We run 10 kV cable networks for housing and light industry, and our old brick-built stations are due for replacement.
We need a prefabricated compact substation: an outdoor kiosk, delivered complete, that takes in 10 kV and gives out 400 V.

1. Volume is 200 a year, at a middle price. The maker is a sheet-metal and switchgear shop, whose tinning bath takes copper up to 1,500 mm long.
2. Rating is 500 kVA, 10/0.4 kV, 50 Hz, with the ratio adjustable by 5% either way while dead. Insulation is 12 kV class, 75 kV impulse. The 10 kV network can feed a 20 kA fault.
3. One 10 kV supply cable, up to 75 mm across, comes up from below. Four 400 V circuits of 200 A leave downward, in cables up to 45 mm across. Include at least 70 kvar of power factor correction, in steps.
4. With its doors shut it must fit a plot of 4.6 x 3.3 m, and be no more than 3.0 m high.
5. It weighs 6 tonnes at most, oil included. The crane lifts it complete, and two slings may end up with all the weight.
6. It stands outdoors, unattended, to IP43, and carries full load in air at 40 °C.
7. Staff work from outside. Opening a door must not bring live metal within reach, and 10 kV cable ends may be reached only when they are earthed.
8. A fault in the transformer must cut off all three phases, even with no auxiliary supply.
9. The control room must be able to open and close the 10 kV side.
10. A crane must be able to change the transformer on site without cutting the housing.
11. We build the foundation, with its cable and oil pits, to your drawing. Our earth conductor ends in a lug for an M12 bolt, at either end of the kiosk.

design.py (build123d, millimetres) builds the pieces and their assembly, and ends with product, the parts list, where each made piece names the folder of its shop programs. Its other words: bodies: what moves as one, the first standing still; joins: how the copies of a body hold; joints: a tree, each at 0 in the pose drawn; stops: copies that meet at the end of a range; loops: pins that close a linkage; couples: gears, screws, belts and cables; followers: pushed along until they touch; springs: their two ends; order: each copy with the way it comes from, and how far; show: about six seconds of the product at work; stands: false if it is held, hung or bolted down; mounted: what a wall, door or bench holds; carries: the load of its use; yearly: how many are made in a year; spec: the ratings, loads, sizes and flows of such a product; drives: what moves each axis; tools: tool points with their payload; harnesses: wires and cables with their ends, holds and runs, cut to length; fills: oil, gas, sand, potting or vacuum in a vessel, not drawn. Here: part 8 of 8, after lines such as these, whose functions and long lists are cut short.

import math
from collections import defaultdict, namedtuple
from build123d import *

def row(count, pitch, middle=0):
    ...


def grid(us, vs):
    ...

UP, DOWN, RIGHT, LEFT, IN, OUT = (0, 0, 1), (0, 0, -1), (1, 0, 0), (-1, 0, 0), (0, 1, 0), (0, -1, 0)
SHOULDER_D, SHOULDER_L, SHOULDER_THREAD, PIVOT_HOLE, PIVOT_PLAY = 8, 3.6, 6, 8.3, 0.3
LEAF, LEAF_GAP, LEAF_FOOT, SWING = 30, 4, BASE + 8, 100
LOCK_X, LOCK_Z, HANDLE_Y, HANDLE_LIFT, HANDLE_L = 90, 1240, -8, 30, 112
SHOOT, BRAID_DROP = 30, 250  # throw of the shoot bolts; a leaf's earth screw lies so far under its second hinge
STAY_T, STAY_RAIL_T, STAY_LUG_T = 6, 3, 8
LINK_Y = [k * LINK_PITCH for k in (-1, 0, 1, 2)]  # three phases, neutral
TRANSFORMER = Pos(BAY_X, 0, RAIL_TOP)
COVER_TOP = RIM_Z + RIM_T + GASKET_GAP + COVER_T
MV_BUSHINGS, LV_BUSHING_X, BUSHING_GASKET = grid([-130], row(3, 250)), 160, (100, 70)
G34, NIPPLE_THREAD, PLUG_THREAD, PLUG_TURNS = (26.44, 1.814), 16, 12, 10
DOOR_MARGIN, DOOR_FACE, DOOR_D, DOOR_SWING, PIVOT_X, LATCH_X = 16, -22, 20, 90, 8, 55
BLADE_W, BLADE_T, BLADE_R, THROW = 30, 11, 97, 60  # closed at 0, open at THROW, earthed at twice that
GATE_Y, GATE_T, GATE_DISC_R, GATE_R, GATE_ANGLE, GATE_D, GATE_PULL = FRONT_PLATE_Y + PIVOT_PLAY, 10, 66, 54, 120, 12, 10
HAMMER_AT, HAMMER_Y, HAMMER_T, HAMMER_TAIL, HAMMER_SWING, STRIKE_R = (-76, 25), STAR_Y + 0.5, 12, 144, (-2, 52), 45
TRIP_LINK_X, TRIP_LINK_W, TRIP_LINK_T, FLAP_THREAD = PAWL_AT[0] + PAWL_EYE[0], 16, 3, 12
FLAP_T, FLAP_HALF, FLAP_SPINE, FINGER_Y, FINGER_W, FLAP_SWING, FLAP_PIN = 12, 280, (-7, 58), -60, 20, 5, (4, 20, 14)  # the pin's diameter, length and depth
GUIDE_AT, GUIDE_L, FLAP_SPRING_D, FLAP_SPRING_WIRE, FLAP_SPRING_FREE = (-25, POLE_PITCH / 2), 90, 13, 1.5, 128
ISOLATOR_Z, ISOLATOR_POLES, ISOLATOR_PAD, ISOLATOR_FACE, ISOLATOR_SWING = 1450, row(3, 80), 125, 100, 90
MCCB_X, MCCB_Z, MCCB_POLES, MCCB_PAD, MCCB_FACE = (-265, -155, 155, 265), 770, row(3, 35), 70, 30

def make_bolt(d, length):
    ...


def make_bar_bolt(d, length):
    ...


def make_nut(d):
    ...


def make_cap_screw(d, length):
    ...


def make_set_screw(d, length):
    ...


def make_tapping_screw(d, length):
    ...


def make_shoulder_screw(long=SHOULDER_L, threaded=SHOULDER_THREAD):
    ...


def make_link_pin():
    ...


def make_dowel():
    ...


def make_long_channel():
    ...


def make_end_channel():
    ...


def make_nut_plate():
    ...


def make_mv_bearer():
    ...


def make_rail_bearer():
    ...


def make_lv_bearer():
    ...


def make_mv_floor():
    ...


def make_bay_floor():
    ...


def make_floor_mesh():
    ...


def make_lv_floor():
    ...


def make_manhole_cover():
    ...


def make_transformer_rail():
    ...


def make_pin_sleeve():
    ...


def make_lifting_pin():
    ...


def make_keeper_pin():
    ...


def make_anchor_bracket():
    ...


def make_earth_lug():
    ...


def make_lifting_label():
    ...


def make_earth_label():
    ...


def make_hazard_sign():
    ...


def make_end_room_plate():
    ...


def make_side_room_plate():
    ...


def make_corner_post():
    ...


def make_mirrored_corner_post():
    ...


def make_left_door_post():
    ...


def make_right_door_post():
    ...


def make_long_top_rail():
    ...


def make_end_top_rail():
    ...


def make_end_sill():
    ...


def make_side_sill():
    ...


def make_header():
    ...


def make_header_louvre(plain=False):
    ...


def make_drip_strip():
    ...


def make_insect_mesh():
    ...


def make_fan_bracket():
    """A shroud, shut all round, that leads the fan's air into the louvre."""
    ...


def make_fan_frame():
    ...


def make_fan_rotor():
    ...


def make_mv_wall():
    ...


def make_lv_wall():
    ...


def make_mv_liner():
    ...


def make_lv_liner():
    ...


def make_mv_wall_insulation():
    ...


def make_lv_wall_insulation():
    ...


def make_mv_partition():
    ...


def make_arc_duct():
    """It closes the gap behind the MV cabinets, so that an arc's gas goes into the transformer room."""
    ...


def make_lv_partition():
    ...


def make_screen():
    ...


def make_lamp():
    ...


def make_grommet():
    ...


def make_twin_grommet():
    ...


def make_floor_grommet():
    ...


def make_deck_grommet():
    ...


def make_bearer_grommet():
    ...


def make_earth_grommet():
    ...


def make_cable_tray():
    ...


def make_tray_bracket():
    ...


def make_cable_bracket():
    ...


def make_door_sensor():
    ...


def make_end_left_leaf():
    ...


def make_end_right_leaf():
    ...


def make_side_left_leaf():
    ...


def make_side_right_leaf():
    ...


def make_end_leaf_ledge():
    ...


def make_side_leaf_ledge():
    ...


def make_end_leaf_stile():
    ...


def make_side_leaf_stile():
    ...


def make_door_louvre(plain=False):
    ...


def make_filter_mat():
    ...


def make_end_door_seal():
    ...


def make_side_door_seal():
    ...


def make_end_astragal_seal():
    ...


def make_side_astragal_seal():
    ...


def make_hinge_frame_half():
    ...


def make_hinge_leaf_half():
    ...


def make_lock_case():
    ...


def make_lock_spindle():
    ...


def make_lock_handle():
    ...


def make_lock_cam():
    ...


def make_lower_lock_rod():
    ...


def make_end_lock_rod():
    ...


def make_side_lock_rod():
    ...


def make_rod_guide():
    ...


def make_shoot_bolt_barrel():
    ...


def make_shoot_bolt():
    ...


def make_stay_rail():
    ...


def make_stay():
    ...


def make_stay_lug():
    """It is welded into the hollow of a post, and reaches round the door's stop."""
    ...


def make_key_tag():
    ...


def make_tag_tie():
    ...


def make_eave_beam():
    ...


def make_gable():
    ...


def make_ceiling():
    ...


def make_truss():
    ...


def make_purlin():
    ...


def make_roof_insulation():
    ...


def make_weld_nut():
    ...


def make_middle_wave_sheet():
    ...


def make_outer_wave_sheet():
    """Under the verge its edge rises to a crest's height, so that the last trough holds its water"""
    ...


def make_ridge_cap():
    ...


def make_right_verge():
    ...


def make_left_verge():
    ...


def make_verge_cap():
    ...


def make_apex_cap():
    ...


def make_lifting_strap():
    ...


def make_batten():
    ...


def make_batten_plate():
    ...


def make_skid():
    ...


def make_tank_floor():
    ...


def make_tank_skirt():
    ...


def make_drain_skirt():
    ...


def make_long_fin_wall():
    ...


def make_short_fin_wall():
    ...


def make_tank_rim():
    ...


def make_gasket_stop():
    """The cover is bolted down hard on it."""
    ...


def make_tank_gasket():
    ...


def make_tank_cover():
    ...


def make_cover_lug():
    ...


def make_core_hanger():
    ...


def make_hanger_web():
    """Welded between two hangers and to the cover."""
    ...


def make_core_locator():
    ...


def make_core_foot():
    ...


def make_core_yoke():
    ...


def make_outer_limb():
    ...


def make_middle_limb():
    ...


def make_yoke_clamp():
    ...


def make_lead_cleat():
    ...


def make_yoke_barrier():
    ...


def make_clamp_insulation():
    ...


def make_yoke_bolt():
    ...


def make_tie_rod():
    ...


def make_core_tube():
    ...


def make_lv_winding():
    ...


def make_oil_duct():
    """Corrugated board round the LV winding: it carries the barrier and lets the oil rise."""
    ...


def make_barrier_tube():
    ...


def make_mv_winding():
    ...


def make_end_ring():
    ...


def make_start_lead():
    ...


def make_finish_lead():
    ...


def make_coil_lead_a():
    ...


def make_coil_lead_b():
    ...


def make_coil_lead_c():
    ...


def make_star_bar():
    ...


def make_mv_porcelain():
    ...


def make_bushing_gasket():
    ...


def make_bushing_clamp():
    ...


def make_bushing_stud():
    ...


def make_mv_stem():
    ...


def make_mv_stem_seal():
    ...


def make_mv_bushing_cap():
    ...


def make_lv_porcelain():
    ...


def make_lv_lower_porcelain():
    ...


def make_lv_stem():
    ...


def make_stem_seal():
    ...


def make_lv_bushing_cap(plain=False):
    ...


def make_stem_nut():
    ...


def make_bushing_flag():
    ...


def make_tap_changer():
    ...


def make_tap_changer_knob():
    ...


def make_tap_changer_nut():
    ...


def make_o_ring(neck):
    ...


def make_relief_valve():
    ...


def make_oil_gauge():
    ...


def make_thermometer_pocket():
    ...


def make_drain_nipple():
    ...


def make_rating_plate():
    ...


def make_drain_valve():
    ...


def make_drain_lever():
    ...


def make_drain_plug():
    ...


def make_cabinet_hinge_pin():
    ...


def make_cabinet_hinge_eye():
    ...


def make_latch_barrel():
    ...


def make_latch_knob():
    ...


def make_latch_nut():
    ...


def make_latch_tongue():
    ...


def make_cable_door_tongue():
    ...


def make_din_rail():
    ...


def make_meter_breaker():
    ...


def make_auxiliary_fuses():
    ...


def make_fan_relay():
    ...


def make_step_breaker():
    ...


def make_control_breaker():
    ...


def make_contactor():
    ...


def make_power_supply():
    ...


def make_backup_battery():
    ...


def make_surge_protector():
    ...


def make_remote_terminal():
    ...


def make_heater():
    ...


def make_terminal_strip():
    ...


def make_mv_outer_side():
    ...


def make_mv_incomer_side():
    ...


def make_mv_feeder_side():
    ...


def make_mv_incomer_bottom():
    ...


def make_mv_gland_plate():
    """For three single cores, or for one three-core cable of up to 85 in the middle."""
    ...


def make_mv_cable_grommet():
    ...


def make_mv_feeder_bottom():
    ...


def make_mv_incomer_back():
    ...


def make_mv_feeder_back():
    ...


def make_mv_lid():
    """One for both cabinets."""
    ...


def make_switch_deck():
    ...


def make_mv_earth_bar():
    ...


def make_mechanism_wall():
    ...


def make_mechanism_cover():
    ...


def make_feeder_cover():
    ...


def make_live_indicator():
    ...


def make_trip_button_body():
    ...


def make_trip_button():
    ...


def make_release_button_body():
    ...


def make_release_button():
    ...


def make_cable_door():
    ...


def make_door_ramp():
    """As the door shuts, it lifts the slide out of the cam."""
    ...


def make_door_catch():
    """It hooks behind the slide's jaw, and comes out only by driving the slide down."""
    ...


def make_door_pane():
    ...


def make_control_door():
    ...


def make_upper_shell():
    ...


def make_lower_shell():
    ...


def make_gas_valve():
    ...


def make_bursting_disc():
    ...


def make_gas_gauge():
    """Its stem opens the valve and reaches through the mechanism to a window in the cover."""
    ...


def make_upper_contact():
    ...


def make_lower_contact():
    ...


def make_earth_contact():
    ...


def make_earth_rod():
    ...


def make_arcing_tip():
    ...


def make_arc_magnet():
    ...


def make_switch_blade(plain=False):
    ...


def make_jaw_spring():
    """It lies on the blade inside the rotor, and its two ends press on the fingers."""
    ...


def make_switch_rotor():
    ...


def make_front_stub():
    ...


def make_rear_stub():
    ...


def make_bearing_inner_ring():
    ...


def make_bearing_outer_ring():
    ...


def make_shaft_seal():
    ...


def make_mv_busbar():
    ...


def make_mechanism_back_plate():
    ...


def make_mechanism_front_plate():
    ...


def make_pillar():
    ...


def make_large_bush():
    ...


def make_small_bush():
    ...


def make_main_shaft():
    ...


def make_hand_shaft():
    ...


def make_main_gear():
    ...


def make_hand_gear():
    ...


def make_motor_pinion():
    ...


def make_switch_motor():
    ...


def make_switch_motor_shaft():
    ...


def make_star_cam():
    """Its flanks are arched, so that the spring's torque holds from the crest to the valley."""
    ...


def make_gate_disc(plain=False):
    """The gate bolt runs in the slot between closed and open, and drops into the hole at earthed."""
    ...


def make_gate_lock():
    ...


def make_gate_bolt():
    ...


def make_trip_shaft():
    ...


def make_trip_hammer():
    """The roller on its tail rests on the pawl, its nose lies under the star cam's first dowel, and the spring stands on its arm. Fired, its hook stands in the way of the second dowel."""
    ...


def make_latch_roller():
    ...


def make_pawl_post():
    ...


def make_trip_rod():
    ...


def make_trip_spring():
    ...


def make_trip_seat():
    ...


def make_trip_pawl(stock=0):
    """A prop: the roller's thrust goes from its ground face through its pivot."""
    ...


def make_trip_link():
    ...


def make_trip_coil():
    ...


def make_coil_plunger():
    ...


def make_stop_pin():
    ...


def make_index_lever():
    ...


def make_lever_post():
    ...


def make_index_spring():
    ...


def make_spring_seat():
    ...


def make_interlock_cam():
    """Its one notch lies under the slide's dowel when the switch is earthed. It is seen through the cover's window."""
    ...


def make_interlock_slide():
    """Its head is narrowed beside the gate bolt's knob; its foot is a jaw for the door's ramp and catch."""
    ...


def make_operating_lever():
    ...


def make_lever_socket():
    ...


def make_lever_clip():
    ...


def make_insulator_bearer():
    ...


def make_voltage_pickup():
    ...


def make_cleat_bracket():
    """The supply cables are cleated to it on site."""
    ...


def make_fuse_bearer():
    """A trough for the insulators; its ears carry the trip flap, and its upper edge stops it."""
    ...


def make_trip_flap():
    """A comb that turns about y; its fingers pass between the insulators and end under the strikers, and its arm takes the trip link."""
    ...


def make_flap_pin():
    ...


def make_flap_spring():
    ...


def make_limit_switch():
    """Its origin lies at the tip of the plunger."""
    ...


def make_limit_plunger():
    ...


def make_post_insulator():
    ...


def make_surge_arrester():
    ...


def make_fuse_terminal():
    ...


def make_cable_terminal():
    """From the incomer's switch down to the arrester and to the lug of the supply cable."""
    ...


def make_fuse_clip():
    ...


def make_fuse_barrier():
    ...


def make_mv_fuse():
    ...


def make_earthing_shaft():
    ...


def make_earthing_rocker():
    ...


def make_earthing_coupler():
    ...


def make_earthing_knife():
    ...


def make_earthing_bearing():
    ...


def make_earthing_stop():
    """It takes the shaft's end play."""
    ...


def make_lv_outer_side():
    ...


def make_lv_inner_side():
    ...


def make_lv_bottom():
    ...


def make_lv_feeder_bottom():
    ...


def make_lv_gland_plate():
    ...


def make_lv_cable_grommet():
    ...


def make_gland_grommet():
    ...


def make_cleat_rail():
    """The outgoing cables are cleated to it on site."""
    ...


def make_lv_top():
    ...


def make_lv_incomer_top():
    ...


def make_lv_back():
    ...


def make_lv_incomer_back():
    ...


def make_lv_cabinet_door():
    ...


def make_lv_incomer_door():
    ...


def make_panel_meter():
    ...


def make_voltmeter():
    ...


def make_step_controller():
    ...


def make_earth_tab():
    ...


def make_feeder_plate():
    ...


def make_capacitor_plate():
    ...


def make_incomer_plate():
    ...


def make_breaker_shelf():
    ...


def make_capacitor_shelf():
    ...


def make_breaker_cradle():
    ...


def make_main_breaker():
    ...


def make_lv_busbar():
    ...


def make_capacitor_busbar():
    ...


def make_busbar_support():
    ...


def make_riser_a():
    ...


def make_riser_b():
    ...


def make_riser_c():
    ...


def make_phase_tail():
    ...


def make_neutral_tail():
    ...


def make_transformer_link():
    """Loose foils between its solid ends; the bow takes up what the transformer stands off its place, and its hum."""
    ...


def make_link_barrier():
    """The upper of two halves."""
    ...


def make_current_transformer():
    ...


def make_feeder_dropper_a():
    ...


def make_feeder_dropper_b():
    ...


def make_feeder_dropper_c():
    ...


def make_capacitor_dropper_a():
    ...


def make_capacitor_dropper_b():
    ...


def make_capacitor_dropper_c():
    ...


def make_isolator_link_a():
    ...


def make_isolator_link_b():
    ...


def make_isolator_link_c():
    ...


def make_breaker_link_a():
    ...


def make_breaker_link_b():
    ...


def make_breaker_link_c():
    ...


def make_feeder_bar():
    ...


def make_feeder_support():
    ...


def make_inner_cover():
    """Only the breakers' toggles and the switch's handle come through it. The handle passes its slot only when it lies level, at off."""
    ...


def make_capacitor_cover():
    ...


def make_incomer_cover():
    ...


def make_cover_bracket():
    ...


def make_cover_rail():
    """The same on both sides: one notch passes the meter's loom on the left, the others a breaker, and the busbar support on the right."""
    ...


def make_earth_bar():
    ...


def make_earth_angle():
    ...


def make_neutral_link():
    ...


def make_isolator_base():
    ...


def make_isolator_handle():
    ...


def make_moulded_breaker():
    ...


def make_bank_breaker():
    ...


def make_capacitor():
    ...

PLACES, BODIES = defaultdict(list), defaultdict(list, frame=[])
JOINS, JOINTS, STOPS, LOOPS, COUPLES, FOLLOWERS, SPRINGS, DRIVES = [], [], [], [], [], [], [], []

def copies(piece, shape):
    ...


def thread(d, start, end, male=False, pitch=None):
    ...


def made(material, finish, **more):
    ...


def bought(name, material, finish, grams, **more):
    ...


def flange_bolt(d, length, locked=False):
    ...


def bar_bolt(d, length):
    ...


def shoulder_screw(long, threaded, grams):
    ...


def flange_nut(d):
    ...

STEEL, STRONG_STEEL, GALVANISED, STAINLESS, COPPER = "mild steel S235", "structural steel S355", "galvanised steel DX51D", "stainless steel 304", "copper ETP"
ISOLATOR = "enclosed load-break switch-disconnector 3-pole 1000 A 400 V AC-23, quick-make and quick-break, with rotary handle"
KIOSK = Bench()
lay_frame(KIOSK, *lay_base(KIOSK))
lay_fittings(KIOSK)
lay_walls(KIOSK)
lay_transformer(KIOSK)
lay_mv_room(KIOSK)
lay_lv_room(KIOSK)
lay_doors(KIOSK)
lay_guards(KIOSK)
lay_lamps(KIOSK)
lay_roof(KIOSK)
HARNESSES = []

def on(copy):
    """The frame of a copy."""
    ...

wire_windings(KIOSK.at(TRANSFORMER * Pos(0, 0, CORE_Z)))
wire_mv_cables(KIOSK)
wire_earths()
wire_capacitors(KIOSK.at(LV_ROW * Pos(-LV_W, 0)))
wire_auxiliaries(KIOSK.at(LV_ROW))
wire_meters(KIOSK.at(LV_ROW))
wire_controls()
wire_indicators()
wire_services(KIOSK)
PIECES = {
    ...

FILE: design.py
    "Busbar support": made("GPO-3 laminate", "red plastic"),
    "Feeder support": made("GPO-3 laminate", "red plastic"),
    "Phase tail": made(COPPER, "tin"),
    "Neutral tail": made(COPPER, "tin"),
    "Transformer link": bought("laminated flexible copper link 60 x 10, foils 0.2, press-welded ends, 1000 long", COPPER, "tin", 5300),
    "Link barrier": made("GPO-3 laminate", "red plastic"),
    "Current transformer": bought("bar current transformer 1000/5 for 60 x 10", "PC V0", "black plastic", 550, threads=[thread(5, (0, -40, 15), (0, -5.5, 15))]),
    "Riser A": made(COPPER, "tin"),
    "Riser B": made(COPPER, "tin"),
    "Riser C": made(COPPER, "tin"),
    "Feeder dropper A": made(COPPER, "tin"),
    "Feeder dropper B": made(COPPER, "tin"),
    "Feeder dropper C": made(COPPER, "tin"),
    "Capacitor dropper A": made(COPPER, "tin"),
    "Capacitor dropper B": made(COPPER, "tin"),
    "Capacitor dropper C": made(COPPER, "tin"),
    "Isolator link A": made(COPPER, "tin"),
    "Isolator link B": made(COPPER, "tin"),
    "Isolator link C": made(COPPER, "tin"),
    "Breaker link A": made(COPPER, "tin"),
    "Breaker link B": made(COPPER, "tin"),
    "Breaker link C": made(COPPER, "tin"),
    "Feeder bar": made(COPPER, "tin"),
    "Earth bar": made(COPPER, "copper"),
    "Earth angle": made(COPPER, "tin"),
    "Neutral link": made(COPPER, "copper"),
    "Isolator base": bought(ISOLATOR, "BMC", "dark grey plastic", 7500, threads=[thread(12, (x, -ISOLATOR_FACE, z), (x, 20 - ISOLATOR_FACE, z)) for x, z in grid(ISOLATOR_POLES, row(2, 2 * ISOLATOR_PAD))]),
    "Isolator handle": bought(ISOLATOR, "PA6-GF30 V0", "black plastic", 260),
    "Moulded breaker": bought("feeder moulded-case breaker 3-pole 250 A 36 kA, front terminals", "BMC", "dark grey plastic", 1400, threads=[thread(8, (x, y, MCCB_FACE), (x, y, MCCB_FACE - 14)) for x, y in grid(MCCB_POLES, row(2, 2 * MCCB_PAD))]),
    "Bank breaker": bought("moulded-case breaker 3-pole 160 A 36 kA, with shrouded distribution terminals 4 x 16 mm2 a pole", "BMC", "dark grey plastic", 1600, threads=[thread(8, (x, MCCB_PAD, MCCB_FACE), (x, MCCB_PAD, MCCB_FACE - 14)) for x in MCCB_POLES]),
    "Capacitor": bought("three-phase power capacitor 25 kvar 450 V, 116 x 280, stud M12", "aluminium 1050-H14", "aluminium", 2900, threads=[thread(12, (0, 0, -1), (0, 0, -18), True)]),
    "Bolt M6x10": flange_bolt(6, 10, locked=True),
    "Bolt M6x30": flange_bolt(6, 30, locked=True),
    "Bolt M6x40": flange_bolt(6, 40, locked=True),
    "Bolt M8x16": flange_bolt(8, 16),
    "Bolt M8x20": flange_bolt(8, 20),
    "Bolt M10x20": flange_bolt(10, 20),
    "Bolt M10x25": flange_bolt(10, 25),
    "Bolt M12x25": flange_bolt(12, 25),
    "Bolt M12x35": flange_bolt(12, 35),
    "Bolt M12x45": flange_bolt(12, 45),
    "Bar bolt M8x20": bar_bolt(8, 20),
    "Bar bolt M8x30": bar_bolt(8, 30),
    "Bar bolt M10x35": bar_bolt(10, 35),
    "Bar bolt M12x30": bar_bolt(12, 30),
    "Bar bolt M12x35": bar_bolt(12, 35),
    "Bar bolt M12x40": bar_bolt(12, 40),
    "Bar bolt M12x45": bar_bolt(12, 45),
    "Bar bolt M12x50": bar_bolt(12, 50),
    "Nut M8": flange_nut(8),
    "Nut M10": flange_nut(10),
    "Nut M12": flange_nut(12),
    "Nut M16": flange_nut(16),
    "Set screw M5x40": {"bought": "ISO4026 M5x40"},
    "Cap screw M4x12": {"bought": "ISO4762 M4x12"},
    "Cap screw M6x10": {"bought": "ISO4762 M6x10"},
    "Cap screw M6x16": {"bought": "ISO4762 M6x16"},
    "Cap screw M8x10": {"bought": "ISO4762 M8x10"},
    "Tapping screw 4.8x13": {"bought": "TAPPING 4.8x13"},
    "Tapping screw 4.8x19": {"bought": "TAPPING 4.8x19"},
    "Tapping screw 4.8x32": {"bought": "TAPPING 4.8x32"},
    "Tapping screw 5.5x16": {"bought": "TAPPING 5.5x16"},
    "Tapping screw 5.5x32": {"bought": "TAPPING 5.5x32"},
    "Tapping screw 5.5x45": {"bought": "TAPPING 5.5x45"},
    "Flap screw": shoulder_screw(SHOULDER_L, FLAP_THREAD, 7),
}

if __name__ == "__main__":
    assembly = Compound(children=[
        *copies("Shoulder screw", make_shoulder_screw()),  # Shoulder screw
        *copies("Long channel", make_long_channel()),  # Long channel
        *copies("End channel", make_end_channel()),  # End channel
        *copies("Nut plate", make_nut_plate()),  # Nut plate
        *copies("MV bearer", make_mv_bearer()),  # MV bearer
        *copies("Rail bearer", make_rail_bearer()),  # Rail bearer
        *copies("LV bearer", make_lv_bearer()),  # LV bearer
        *copies("MV floor", make_mv_floor()),  # MV floor
        *copies("Bay floor", make_bay_floor()),  # Bay floor
        *copies("Floor mesh", make_floor_mesh()),  # Floor mesh
        *copies("LV floor", make_lv_floor()),  # LV floor
        *copies("Manhole cover", make_manhole_cover()),  # Manhole cover
        *copies("Transformer rail", make_transformer_rail()),  # Transformer rail
        *copies("Pin sleeve", make_pin_sleeve()),  # Pin sleeve
        *copies("Lifting pin", make_lifting_pin()),  # Lifting pin
        *copies("Keeper pin", make_keeper_pin()),  # Keeper pin
        *copies("Anchor bracket", make_anchor_bracket()),  # Anchor bracket
        *copies("Earth lug", make_earth_lug()),  # Earth lug
        *copies("Lifting label", make_lifting_label()),  # Lifting label
        *copies("Earth label", make_earth_label()),  # Earth label
        *copies("Hazard sign", make_hazard_sign()),  # Hazard sign
        *copies("End room plate", make_end_room_plate()),  # End room plate
        *copies("Side room plate", make_side_room_plate()),  # Side room plate
        *copies("Corner post", make_corner_post()),  # Corner post
        *copies("Mirrored corner post", make_mirrored_corner_post()),  # Mirrored corner post
        *copies("Left door post", make_left_door_post()),  # Left door post
        *copies("Right door post", make_right_door_post()),  # Right door post
        *copies("Long top rail", make_long_top_rail()),  # Long top rail
        *copies("End top rail", make_end_top_rail()),  # End top rail
        *copies("End sill", make_end_sill()),  # End sill
        *copies("Side sill", make_side_sill()),  # Side sill
        *copies("Header", make_header()),  # Header
        *copies("Header louvre", make_header_louvre()),  # Header louvre
        *copies("Insect mesh", make_insect_mesh()),  # Insect mesh
        *copies("Drip strip", make_drip_strip()),  # Drip strip
        *copies("Fan bracket", make_fan_bracket()),  # Fan bracket
        *copies("Fan frame", make_fan_frame()),  # Fan frame
        *copies("Fan rotor", make_fan_rotor()),  # Fan rotor
        *copies("MV wall", make_mv_wall()),  # MV wall
        *copies("LV wall", make_lv_wall()),  # LV wall
        *copies("MV liner", make_mv_liner()),  # MV liner
        *copies("LV liner", make_lv_liner()),  # LV liner
        *copies("MV wall insulation", make_mv_wall_insulation()),  # MV wall insulation
        *copies("LV wall insulation", make_lv_wall_insulation()),  # LV wall insulation
        *copies("MV partition", make_mv_partition()),  # MV partition
        *copies("Arc duct", make_arc_duct()),  # Arc duct
        *copies("LV partition", make_lv_partition()),  # LV partition
        *copies("Screen", make_screen()),  # Screen
        *copies("Lamp", make_lamp()),  # Lamp
        *copies("Cable tray", make_cable_tray()),  # Cable tray
        *copies("Tray bracket", make_tray_bracket()),  # Tray bracket
        *copies("Cable bracket", make_cable_bracket()),  # Cable bracket
        *copies("Door sensor", make_door_sensor()),  # Door sensor
        *copies("Twin grommet", make_twin_grommet()),  # Twin grommet
        *copies("Grommet", make_grommet()),  # Grommet
        *copies("Floor grommet", make_floor_grommet()),  # Floor grommet
        *copies("Deck grommet", make_deck_grommet()),  # Deck grommet
        *copies("Bearer grommet", make_bearer_grommet()),  # Bearer grommet
        *copies("Earth grommet", make_earth_grommet()),  # Earth grommet
        *copies("End left leaf", make_end_left_leaf()),  # End left leaf
        *copies("End right leaf", make_end_right_leaf()),  # End right leaf
        *copies("Side left leaf", make_side_left_leaf()),  # Side left leaf
        *copies("Side right leaf", make_side_right_leaf()),  # Side right leaf
        *copies("End leaf ledge", make_end_leaf_ledge()),  # End leaf ledge
        *copies("Side leaf ledge", make_side_leaf_ledge()),  # Side leaf ledge
        *copies("End leaf stile", make_end_leaf_stile()),  # End leaf stile
        *copies("Side leaf stile", make_side_leaf_stile()),  # Side leaf stile
        *copies("Door louvre", make_door_louvre()),  # Door louvre
        *copies("Filter mat", make_filter_mat()),  # Filter mat
        *copies("End door seal", make_end_door_seal()),  # End door seal
        *copies("Side door seal", make_side_door_seal()),  # Side door seal
        *copies("End astragal seal", make_end_astragal_seal()),  # End astragal seal
        *copies("Side astragal seal", make_side_astragal_seal()),  # Side astragal seal
        *copies("Hinge frame half", make_hinge_frame_half()),  # Hinge frame half
        *copies("Hinge leaf half", make_hinge_leaf_half()),  # Hinge leaf half
        *copies("Lock case", make_lock_case()),  # Lock case
        *copies("Lock spindle", make_lock_spindle()),  # Lock spindle
        *copies("Lock handle", make_lock_handle()),  # Lock handle
        *copies("Lock cam", make_lock_cam()),  # Lock cam
        *copies("Lower lock rod", make_lower_lock_rod()),  # Lower lock rod
        *copies("End lock rod", make_end_lock_rod()),  # End lock rod
        *copies("Side lock rod", make_side_lock_rod()),  # Side lock rod
        *copies("Rod guide", make_rod_guide()),  # Rod guide
        *copies("Shoot bolt barrel", make_shoot_bolt_barrel()),  # Shoot bolt barrel
        *copies("Shoot bolt", make_shoot_bolt()),  # Shoot bolt
        *copies("Stay rail", make_stay_rail()),  # Stay rail
        *copies("Stay", make_stay()),  # Stay
        *copies("Stay lug", make_stay_lug()),  # Stay lug
        *copies("Stay pivot", make_shoulder_screw(STAY_T + 2 * PIVOT_PLAY, STAY_LUG_T)),  # Stay pivot
        *copies("Key tag", make_key_tag()),  # Key tag
        *copies("Tag tie", make_tag_tie()),  # Tag tie
        *copies("Eave beam", make_eave_beam()),  # Eave beam
        *copies("Gable", make_gable()),  # Gable
        *copies("Ceiling", make_ceiling()),  # Ceiling
        *copies("Truss", make_truss()),  # Truss
        *copies("Purlin", make_purlin()),  # Purlin
        *copies("Roof insulation", make_roof_insulation()),  # Roof insulation
        *copies("Weld nut", make_weld_nut()),  # Weld nut
        *copies("Middle wave sheet", make_middle_wave_sheet()),  # Middle wave sheet
        *copies("Outer wave sheet", make_outer_wave_sheet()),  # Outer wave sheet
        *copies("Ridge cap", make_ridge_cap()),  # Ridge cap
        *copies("Right verge", make_right_verge()),  # Right verge
        *copies("Left verge", make_left_verge()),  # Left verge
        *copies("Verge cap", make_verge_cap()),  # Verge cap
        *copies("Apex cap", make_apex_cap()),  # Apex cap
        *copies("Lifting strap", make_lifting_strap()),  # Lifting strap
        *copies("Batten", make_batten()),  # Batten
        *copies("Batten plate", make_batten_plate()),  # Batten plate
        *copies("Skid", make_skid()),  # Skid
        *copies("Tank floor", make_tank_floor()),  # Tank floor
        *copies("Tank skirt", make_tank_skirt()),  # Tank skirt
        *copies("Drain skirt", make_drain_skirt()),  # Drain skirt
        *copies("Long fin wall", make_long_fin_wall()),  # Long fin wall
        *copies("Short fin wall", make_short_fin_wall()),  # Short fin wall
        *copies("Tank rim", make_tank_rim()),  # Tank rim
        *copies("Gasket stop", make_gasket_stop()),  # Gasket stop
        *copies("Tank gasket", make_tank_gasket()),  # Tank gasket
        *copies("Tank cover", make_tank_cover()),  # Tank cover
        *copies("Cover lug", make_cover_lug()),  # Cover lug
        *copies("Core hanger", make_core_hanger()),  # Core hanger
        *copies("Hanger web", make_hanger_web()),  # Hanger web
        *copies("Core locator", make_core_locator()),  # Core locator
        *copies("Lead cleat", make_lead_cleat()),  # Lead cleat
        *copies("Yoke barrier", make_yoke_barrier()),  # Yoke barrier
        *copies("Core foot", make_core_foot()),  # Core foot
        *copies("Core yoke", make_core_yoke()),  # Core yoke
        *copies("Outer limb", make_outer_limb()),  # Outer limb
        *copies("Middle limb", make_middle_limb()),  # Middle limb
        *copies("Yoke clamp", make_yoke_clamp()),  # Yoke clamp
        *copies("Yoke bolt", make_yoke_bolt()),  # Yoke bolt
        *copies("Tie rod", make_tie_rod()),  # Tie rod
        *copies("Core tube", make_core_tube()),  # Core tube
        *copies("LV winding", make_lv_winding()),  # LV winding
        *copies("Oil duct", make_oil_duct()),  # Oil duct
        *copies("Barrier tube", make_barrier_tube()),  # Barrier tube
        *copies("MV winding", make_mv_winding()),  # MV winding
        *copies("End ring", make_end_ring()),  # End ring
        *copies("Clamp insulation", make_clamp_insulation()),  # Clamp insulation
        *copies("Rating plate", make_rating_plate()),  # Rating plate
        *copies("Start lead", make_start_lead()),  # Start lead
        *copies("Finish lead", make_finish_lead()),  # Finish lead
        *copies("Coil lead A", make_coil_lead_a()),  # Coil lead A
        *copies("Coil lead B", make_coil_lead_b()),  # Coil lead B
        *copies("Coil lead C", make_coil_lead_c()),  # Coil lead C
        *copies("Star bar", make_star_bar()),  # Star bar
        *copies("MV porcelain", make_mv_porcelain()),  # MV porcelain
        *copies("Bushing gasket", make_bushing_gasket()),  # Bushing gasket
        *copies("Bushing clamp", make_bushing_clamp()),  # Bushing clamp
        *copies("Bushing stud", make_bushing_stud()),  # Bushing stud
        *copies("MV stem", make_mv_stem()),  # MV stem
        *copies("MV stem seal", make_mv_stem_seal()),  # MV stem seal
        *copies("MV bushing cap", make_mv_bushing_cap()),  # MV bushing cap
        *copies("LV porcelain", make_lv_porcelain()),  # LV porcelain
        *copies("LV lower porcelain", make_lv_lower_porcelain()),  # LV lower porcelain
        *copies("LV stem", make_lv_stem()),  # LV stem
        *copies("Stem seal", make_stem_seal()),  # Stem seal
        *copies("LV bushing cap", make_lv_bushing_cap()),  # LV bushing cap
        *copies("Stem nut", make_stem_nut()),  # Stem nut
        *copies("Bushing flag", make_bushing_flag()),  # Bushing flag
        *copies("Tap changer", make_tap_changer()),  # Tap changer
        *copies("Tap changer knob", make_tap_changer_knob()),  # Tap changer knob
        *copies("Tap changer nut", make_tap_changer_nut()),  # Tap changer nut
        *copies("Relief valve", make_relief_valve()),  # Relief valve
        *copies("Oil gauge", make_oil_gauge()),  # Oil gauge
        *copies("Thermometer pocket", make_thermometer_pocket()),  # Thermometer pocket
        *copies("O-ring 21.2", make_o_ring(20)),  # O-ring 21.2
        *copies("O-ring 31.5", make_o_ring(30)),  # O-ring 31.5
        *copies("O-ring 47.5", make_o_ring(40)),  # O-ring 47.5
        *copies("Drain nipple", make_drain_nipple()),  # Drain nipple
        *copies("Drain valve", make_drain_valve()),  # Drain valve
        *copies("Drain lever", make_drain_lever()),  # Drain lever
        *copies("Drain plug", make_drain_plug()),  # Drain plug
        *copies("Cabinet hinge pin", make_cabinet_hinge_pin()),  # Cabinet hinge pin
        *copies("Cabinet hinge eye", make_cabinet_hinge_eye()),  # Cabinet hinge eye
        *copies("Latch barrel", make_latch_barrel()),  # Latch barrel
        *copies("Latch knob", make_latch_knob()),  # Latch knob
        *copies("Latch nut", make_latch_nut()),  # Latch nut
        *copies("Latch tongue", make_latch_tongue()),  # Latch tongue
        *copies("Cable door tongue", make_cable_door_tongue()),  # Cable door tongue
        *copies("DIN rail", make_din_rail()),  # DIN rail
        *copies("Step breaker", make_step_breaker()),  # Step breaker
        *copies("Meter breaker", make_meter_breaker()),  # Meter breaker
        *copies("Auxiliary fuses", make_auxiliary_fuses()),  # Auxiliary fuses
        *copies("Fan relay", make_fan_relay()),  # Fan relay
        *copies("Control breaker", make_control_breaker()),  # Control breaker
        *copies("Contactor", make_contactor()),  # Contactor
        *copies("Power supply", make_power_supply()),  # Power supply
        *copies("Backup battery", make_backup_battery()),  # Backup battery
        *copies("Surge protector", make_surge_protector()),  # Surge protector
        *copies("Remote terminal", make_remote_terminal()),  # Remote terminal
        *copies("Heater", make_heater()),  # Heater
        *copies("Terminal strip", make_terminal_strip()),  # Terminal strip
        *copies("MV outer side", make_mv_outer_side()),  # MV outer side
        *copies("MV incomer side", make_mv_incomer_side()),  # MV incomer side
        *copies("MV feeder side", make_mv_feeder_side()),  # MV feeder side
        *copies("MV incomer bottom", make_mv_incomer_bottom()),  # MV incomer bottom
        *copies("MV gland plate", make_mv_gland_plate()),  # MV gland plate
        *copies("MV cable grommet", make_mv_cable_grommet()),  # MV cable grommet
        *copies("MV feeder bottom", make_mv_feeder_bottom()),  # MV feeder bottom
        *copies("MV incomer back", make_mv_incomer_back()),  # MV incomer back
        *copies("MV feeder back", make_mv_feeder_back()),  # MV feeder back
        *copies("MV lid", make_mv_lid()),  # MV lid
        *copies("Switch deck", make_switch_deck()),  # Switch deck
        *copies("Mechanism wall", make_mechanism_wall()),  # Mechanism wall
        *copies("Mechanism cover", make_mechanism_cover()),  # Mechanism cover
        *copies("Feeder cover", make_feeder_cover()),  # Feeder cover
        *copies("Live indicator", make_live_indicator()),  # Live indicator
        *copies("Trip button body", make_trip_button_body()),  # Trip button body
        *copies("Trip button", make_trip_button()),  # Trip button
        *copies("Release button body", make_release_button_body()),  # Release button body
        *copies("Release button", make_release_button()),  # Release button
        *copies("Cable door", make_cable_door()),  # Cable door
        *copies("Door pane", make_door_pane()),  # Door pane
        *copies("Control door", make_control_door()),  # Control door
        *copies("Upper shell", make_upper_shell()),  # Upper shell
        *copies("Lower shell", make_lower_shell()),  # Lower shell
        *copies("Upper contact", make_upper_contact()),  # Upper contact

        *copies("Lower contact", make_lower_contact()),  # Lower contact
        *copies("Earth contact", make_earth_contact()),  # Earth contact
        *copies("Earth rod", make_earth_rod()),  # Earth rod
        *copies("Switch blade", make_switch_blade()),  # Switch blade
        *copies("Arc magnet", make_arc_magnet()),  # Arc magnet
        *copies("Arcing tip", make_arcing_tip()),  # Arcing tip
        *copies("Jaw spring", make_jaw_spring()),  # Jaw spring
        *copies("Switch rotor", make_switch_rotor()),  # Switch rotor
        *copies("Front stub", make_front_stub()),  # Front stub
        *copies("Rear stub", make_rear_stub()),  # Rear stub
        *copies("Bearing inner ring", make_bearing_inner_ring()),  # Bearing inner ring
        *copies("Bearing outer ring", make_bearing_outer_ring()),  # Bearing outer ring
        *copies("Shaft seal", make_shaft_seal()),  # Shaft seal
        *copies("MV busbar", make_mv_busbar()),  # MV busbar
        *copies("Mechanism back plate", make_mechanism_back_plate()),  # Mechanism back plate
        *copies("Mechanism front plate", make_mechanism_front_plate()),  # Mechanism front plate
        *copies("Pillar", make_pillar()),  # Pillar
        *copies("Large bush", make_large_bush()),  # Large bush
        *copies("Small bush", make_small_bush()),  # Small bush
        *copies("Main shaft", make_main_shaft()),  # Main shaft
        *copies("Hand shaft", make_hand_shaft()),  # Hand shaft
        *copies("Main gear", make_main_gear()),  # Main gear
        *copies("Hand gear", make_hand_gear()),  # Hand gear
        *copies("Motor pinion", make_motor_pinion()),  # Motor pinion
        *copies("Switch motor", make_switch_motor()),  # Switch motor
        *copies("Switch motor shaft", make_switch_motor_shaft()),  # Switch motor shaft
        *copies("Star cam", make_star_cam()),  # Star cam
        *copies("Stop pin", make_stop_pin()),  # Stop pin
        *copies("Index lever", make_index_lever()),  # Index lever
        *copies("Lever post", make_lever_post()),  # Lever post
        *copies("Index spring", make_index_spring()),  # Index spring
        *copies("Spring seat", make_spring_seat()),  # Spring seat
        *copies("Gate disc", make_gate_disc()),  # Gate disc
        *copies("Gate lock", make_gate_lock()),  # Gate lock
        *copies("Gate bolt", make_gate_bolt()),  # Gate bolt
        *copies("Dowel", make_dowel()),  # Dowel
        *copies("Link pin", make_link_pin()),  # Link pin
        *copies("Trip shaft", make_trip_shaft()),  # Trip shaft
        *copies("Trip hammer", make_trip_hammer()),  # Trip hammer
        *copies("Trip rod", make_trip_rod()),  # Trip rod
        *copies("Trip spring", make_trip_spring()),  # Trip spring
        *copies("Trip seat", make_trip_seat()),  # Trip seat
        *copies("Trip pawl", make_trip_pawl()),  # Trip pawl
        *copies("Latch roller", make_latch_roller()),  # Latch roller
        *copies("Pawl post", make_pawl_post()),  # Pawl post
        *copies("Trip link", make_trip_link()),  # Trip link
        *copies("Trip coil", make_trip_coil()),  # Trip coil
        *copies("Coil plunger", make_coil_plunger()),  # Coil plunger
        *copies("Interlock cam", make_interlock_cam()),  # Interlock cam
        *copies("Interlock slide", make_interlock_slide()),  # Interlock slide
        *copies("Door catch", make_door_catch()),  # Door catch
        *copies("Door ramp", make_door_ramp()),  # Door ramp
        *copies("Operating lever", make_operating_lever()),  # Operating lever
        *copies("Lever socket", make_lever_socket()),  # Lever socket
        *copies("Lever clip", make_lever_clip()),  # Lever clip
        *copies("Gas valve", make_gas_valve()),  # Gas valve
        *copies("Bursting disc", make_bursting_disc()),  # Bursting disc
        *copies("Gas gauge", make_gas_gauge()),  # Gas gauge
        *copies("Cable terminal", make_cable_terminal()),  # Cable terminal
        *copies("Insulator bearer", make_insulator_bearer()),  # Insulator bearer
        *copies("Voltage pickup", make_voltage_pickup()),  # Voltage pickup
        *copies("Cleat bracket", make_cleat_bracket()),  # Cleat bracket
        *copies("Fuse bearer", make_fuse_bearer()),  # Fuse bearer
        *copies("Trip flap", make_trip_flap()),  # Trip flap
        *copies("Flap pin", make_flap_pin()),  # Flap pin
        *copies("Flap spring", make_flap_spring()),  # Flap spring
        *copies("Guide screw", make_shoulder_screw(GUIDE_L, 9)),  # Guide screw
        *copies("Limit switch", make_limit_switch()),  # Limit switch
        *copies("Limit plunger", make_limit_plunger()),  # Limit plunger
        *copies("MV earth bar", make_mv_earth_bar()),  # MV earth bar
        *copies("Post insulator", make_post_insulator()),  # Post insulator
        *copies("Surge arrester", make_surge_arrester()),  # Surge arrester
        *copies("Fuse terminal", make_fuse_terminal()),  # Fuse terminal
        *copies("Fuse clip", make_fuse_clip()),  # Fuse clip
        *copies("Fuse barrier", make_fuse_barrier()),  # Fuse barrier
        *copies("MV fuse", make_mv_fuse()),  # MV fuse
        *copies("Earthing shaft", make_earthing_shaft()),  # Earthing shaft
        *copies("Earthing rocker", make_earthing_rocker()),  # Earthing rocker
        *copies("Earthing coupler", make_earthing_coupler()),  # Earthing coupler
        *copies("Earthing knife", make_earthing_knife()),  # Earthing knife
        *copies("Earthing bearing", make_earthing_bearing()),  # Earthing bearing
        *copies("Earthing stop", make_earthing_stop()),  # Earthing stop
        *copies("LV outer side", make_lv_outer_side()),  # LV outer side
        *copies("LV inner side", make_lv_inner_side()),  # LV inner side
        *copies("LV bottom", make_lv_bottom()),  # LV bottom
        *copies("LV feeder bottom", make_lv_feeder_bottom()),  # LV feeder bottom
        *copies("LV gland plate", make_lv_gland_plate()),  # LV gland plate
        *copies("LV cable grommet", make_lv_cable_grommet()),  # LV cable grommet
        *copies("Gland grommet", make_gland_grommet()),  # Gland grommet
        *copies("Cleat rail", make_cleat_rail()),  # Cleat rail
        *copies("LV top", make_lv_top()),  # LV top
        *copies("LV incomer top", make_lv_incomer_top()),  # LV incomer top
        *copies("LV back", make_lv_back()),  # LV back
        *copies("LV incomer back", make_lv_incomer_back()),  # LV incomer back
        *copies("LV cabinet door", make_lv_cabinet_door()),  # LV cabinet door
        *copies("LV incomer door", make_lv_incomer_door()),  # LV incomer door
        *copies("Panel meter", make_panel_meter()),  # Panel meter
        *copies("Voltmeter", make_voltmeter()),  # Voltmeter
        *copies("Step controller", make_step_controller()),  # Step controller
        *copies("Earth tab", make_earth_tab()),  # Earth tab
        *copies("Feeder plate", make_feeder_plate()),  # Feeder plate
        *copies("Inner cover", make_inner_cover()),  # Inner cover
        *copies("Capacitor cover", make_capacitor_cover()),  # Capacitor cover
        *copies("Incomer cover", make_incomer_cover()),  # Incomer cover
        *copies("Cover bracket", make_cover_bracket()),  # Cover bracket
        *copies("Cover rail", make_cover_rail()),  # Cover rail
        *copies("Capacitor plate", make_capacitor_plate()),  # Capacitor plate
        *copies("Incomer plate", make_incomer_plate()),  # Incomer plate
        *copies("Breaker shelf", make_breaker_shelf()),  # Breaker shelf
        *copies("Capacitor shelf", make_capacitor_shelf()),  # Capacitor shelf
        *copies("Breaker cradle", make_breaker_cradle()),  # Breaker cradle
        *copies("Main breaker", make_main_breaker()),  # Main breaker
        *copies("LV busbar", make_lv_busbar()),  # LV busbar
        *copies("Capacitor busbar", make_capacitor_busbar()),  # Capacitor busbar
        *copies("Busbar support", make_busbar_support()),  # Busbar support
        *copies("Phase tail", make_phase_tail()),  # Phase tail
        *copies("Neutral tail", make_neutral_tail()),  # Neutral tail
        *copies("Transformer link", make_transformer_link()),  # Transformer link
        *copies("Link barrier", make_link_barrier()),  # Link barrier
        *copies("Current transformer", make_current_transformer()),  # Current transformer
        *copies("Riser A", make_riser_a()),  # Riser A
        *copies("Riser B", make_riser_b()),  # Riser B
        *copies("Riser C", make_riser_c()),  # Riser C
        *copies("Feeder dropper A", make_feeder_dropper_a()),  # Feeder dropper A
        *copies("Feeder dropper B", make_feeder_dropper_b()),  # Feeder dropper B
        *copies("Feeder dropper C", make_feeder_dropper_c()),  # Feeder dropper C
        *copies("Capacitor dropper A", make_capacitor_dropper_a()),  # Capacitor dropper A
        *copies("Capacitor dropper B", make_capacitor_dropper_b()),  # Capacitor dropper B
        *copies("Capacitor dropper C", make_capacitor_dropper_c()),  # Capacitor dropper C
        *copies("Isolator link A", make_isolator_link_a()),  # Isolator link A
        *copies("Isolator link B", make_isolator_link_b()),  # Isolator link B
        *copies("Isolator link C", make_isolator_link_c()),  # Isolator link C
        *copies("Breaker link A", make_breaker_link_a()),  # Breaker link A
        *copies("Breaker link B", make_breaker_link_b()),  # Breaker link B
        *copies("Breaker link C", make_breaker_link_c()),  # Breaker link C
        *copies("Feeder bar", make_feeder_bar()),  # Feeder bar
        *copies("Feeder support", make_feeder_support()),  # Feeder support
        *copies("Earth bar", make_earth_bar()),  # Earth bar
        *copies("Earth angle", make_earth_angle()),  # Earth angle
        *copies("Neutral link", make_neutral_link()),  # Neutral link
        *copies("Isolator base", make_isolator_base()),  # Isolator base
        *copies("Isolator handle", make_isolator_handle()),  # Isolator handle
        *copies("Moulded breaker", make_moulded_breaker()),  # Moulded breaker
        *copies("Bank breaker", make_bank_breaker()),  # Bank breaker
        *copies("Capacitor", make_capacitor()),  # Capacitor
        *copies("Bolt M6x10", make_bolt(6, 10)),  # Bolt M6x10
        *copies("Bolt M6x30", make_bolt(6, 30)),  # Bolt M6x30
        *copies("Bolt M6x40", make_bolt(6, 40)),  # Bolt M6x40
        *copies("Bolt M8x16", make_bolt(8, 16)),  # Bolt M8x16
        *copies("Bolt M8x20", make_bolt(8, 20)),  # Bolt M8x20
        *copies("Bolt M10x20", make_bolt(10, 20)),  # Bolt M10x20
        *copies("Bolt M10x25", make_bolt(10, 25)),  # Bolt M10x25
        *copies("Bolt M12x25", make_bolt(12, 25)),  # Bolt M12x25
        *copies("Bolt M12x35", make_bolt(12, 35)),  # Bolt M12x35
        *copies("Bolt M12x45", make_bolt(12, 45)),  # Bolt M12x45
        *copies("Bar bolt M8x20", make_bar_bolt(8, 20)),  # Bar bolt M8x20
        *copies("Bar bolt M8x30", make_bar_bolt(8, 30)),  # Bar bolt M8x30
        *copies("Bar bolt M10x35", make_bar_bolt(10, 35)),  # Bar bolt M10x35
        *copies("Bar bolt M12x30", make_bar_bolt(12, 30)),  # Bar bolt M12x30
        *copies("Bar bolt M12x35", make_bar_bolt(12, 35)),  # Bar bolt M12x35
        *copies("Bar bolt M12x40", make_bar_bolt(12, 40)),  # Bar bolt M12x40
        *copies("Bar bolt M12x45", make_bar_bolt(12, 45)),  # Bar bolt M12x45
        *copies("Bar bolt M12x50", make_bar_bolt(12, 50)),  # Bar bolt M12x50
        *copies("Nut M8", make_nut(8)),  # Nut M8
        *copies("Nut M10", make_nut(10)),  # Nut M10
        *copies("Nut M12", make_nut(12)),  # Nut M12
        *copies("Nut M16", make_nut(16)),  # Nut M16
        *copies("Set screw M5x40", make_set_screw(5, 40)),  # Set screw M5x40
        *copies("Cap screw M4x12", make_cap_screw(4, 12)),  # Cap screw M4x12
        *copies("Cap screw M6x10", make_cap_screw(6, 10)),  # Cap screw M6x10
        *copies("Cap screw M6x16", make_cap_screw(6, 16)),  # Cap screw M6x16
        *copies("Cap screw M8x10", make_cap_screw(8, 10)),  # Cap screw M8x10
        *copies("Tapping screw 4.8x13", make_tapping_screw(4.8, 13)),  # Tapping screw 4.8x13
        *copies("Tapping screw 4.8x19", make_tapping_screw(4.8, 19)),  # Tapping screw 4.8x19
        *copies("Tapping screw 4.8x32", make_tapping_screw(4.8, 32)),  # Tapping screw 4.8x32
        *copies("Tapping screw 5.5x16", make_tapping_screw(5.5, 16)),  # Tapping screw 5.5x16
        *copies("Tapping screw 5.5x32", make_tapping_screw(5.5, 32)),  # Tapping screw 5.5x32
        *copies("Tapping screw 5.5x45", make_tapping_screw(5.5, 45)),  # Tapping screw 5.5x45
        *copies("Flap screw", make_shoulder_screw(threaded=FLAP_THREAD)),  # Flap screw
    ])

product = {
    "name": "Prefabricated compact substation",
    "yearly": 200,
    "pieces": {name: entry if "bought" in entry else {"folder": name.lower().replace(" ", "_"), **entry} for name, entry in PIECES.items()},
    "bodies": dict(BODIES),
    "joins": JOINS,
    "joints": JOINTS,
    "stops": STOPS,
    "loops": LOOPS,
    "couples": COUPLES,
    "followers": FOLLOWERS,
    "springs": SPRINGS,
    "drives": DRIVES,
    "stands": False,  # the base is bedded on its foundation and held by the anchor brackets
    "mounted": [name for name in BODIES["frame"] if name.startswith(("Long channel", "End channel", "Anchor bracket"))],
    "tools": [],
    "carries": [{"on": ["Manhole cover-1"], "newtons": 1000}],
    "fills": [{"in": "Tank floor-1", "of": "mineral oil", "litres": 628}, *[{"in": f"Lower shell-{k}", "of": "gas", "litres": 24} for k in (1, 2)]],  # the oil fills the tank to its cover; the gas is SF6
    "harnesses": HARNESSES,
    "order": KIOSK.steps,
    "show": [
        {"move": {"key tag": 40, "MV handle": HANDLE_LIFT}, "seconds": 0.5},
        {"move": {"front lock": 90, "MV lock": 90}, "seconds": 0.5},
        {"move": {"front right door": SWING, "MV right door": SWING}, "seconds": 0.9},
        {"move": {f"{side} {which} bolt": SHOOT for side in ("front", "MV") for which in ("lower", "upper")}, "seconds": 0.3},
        {"move": {"front left door": SWING, "MV left door": SWING}, "seconds": 0.9},
        {"move": {"trip flap": FLAP_SWING}, "seconds": 0.2},
        {"move": {"trip hammer": HAMMER_SWING[1], "feeder switch": THROW}, "seconds": 0.2},
        {"move": {"incomer switch": THROW, "feeder gate": GATE_PULL, "front fan": 720, "rear fan": 720}, "seconds": 0.7},
        {"move": {"feeder switch": 2 * THROW}, "seconds": 0.5},
        {"move": {"feeder gate": 0, "feeder cable latch": 90, "feeder cable lower latch": 90, "feeder cable upper latch": 90}, "seconds": 0.3},
        {"move": {"feeder cable door": DOOR_SWING}, "seconds": 0.6},
        {"move": {"tap changer": 15}, "seconds": 0.4},
    ],
    "spec": {
        "size": [4110, 2930, 2640],  # over the roof and its lifting straps
        "grams": 4500000,
        "volts": 10000, "amps": 29, "hz": 50, "ka": 20, "bil_kv": 75, "watts_lost": 6400, "cooling": "ONAN", "ip": "IP43", "hot": {"Heater-1": 90},
        "flows": [{
            "of": "mineral oil", "bar": 0.35, "bore": 19, "open": {"drain plug": 360 * PLUG_TURNS, "drain valve": 90}, "shut": {"drain valve": 0},
            "in": on("Drain nipple-1").spot(0, 0, 5), "out": on("Drain valve-1").spot(0, 0, 57),
        }],
        "loads": [
            {"on": "Lifting pin-1", "newtons": 29400, "way": UP, "at": on("Lifting pin-1").spot(0, 0, 5)},
            {"joint": "feeder switch", "newton_metres": 50},
            {"in": "Tank floor-1", "bar": 0.35},
            {"in": "Lower shell-1", "bar": 0.4},
        ],
        "swap": {"pull": LEFT, "grip": "MV fuse-3", "release": "feeder cable latch", "live": False, "tools": False},
        "mates": [
            ["MV fuse-1", "HV fuse 292"],
            ["Fuse clip-2", "HV clips 292", on("MV fuse-3").spot(0, 0, 0), UP],
            ["MV porcelain-1", "bushing 24/250"],
            ["Tank cover-1", "tank hole 24/250", KIOSK.at(TRANSFORMER).spot(*MV_BUSHINGS[0], COVER_TOP), UP],
            ["LV porcelain-1", "bushing 1/1250"],
            ["Tank cover-1", "tank hole 1/1250", KIOSK.at(TRANSFORMER).spot(LV_BUSHING_X, LINK_Y[0], COVER_TOP), UP],
            ["MV stem-1", "stud M12"],
            ["Earth lug-1", "lug M12"],
            ["Transformer link-1", "bar end 60"],
            ["Current transformer-1", "CT window 60"],
            ["DIN rail-1", "DIN rail"],
            ["Control breaker-1", "DIN foot"],
            ["LV incomer door-1", "cutout 96"],
            ["Panel meter-1", "meter 96"],
        ],
    },
}
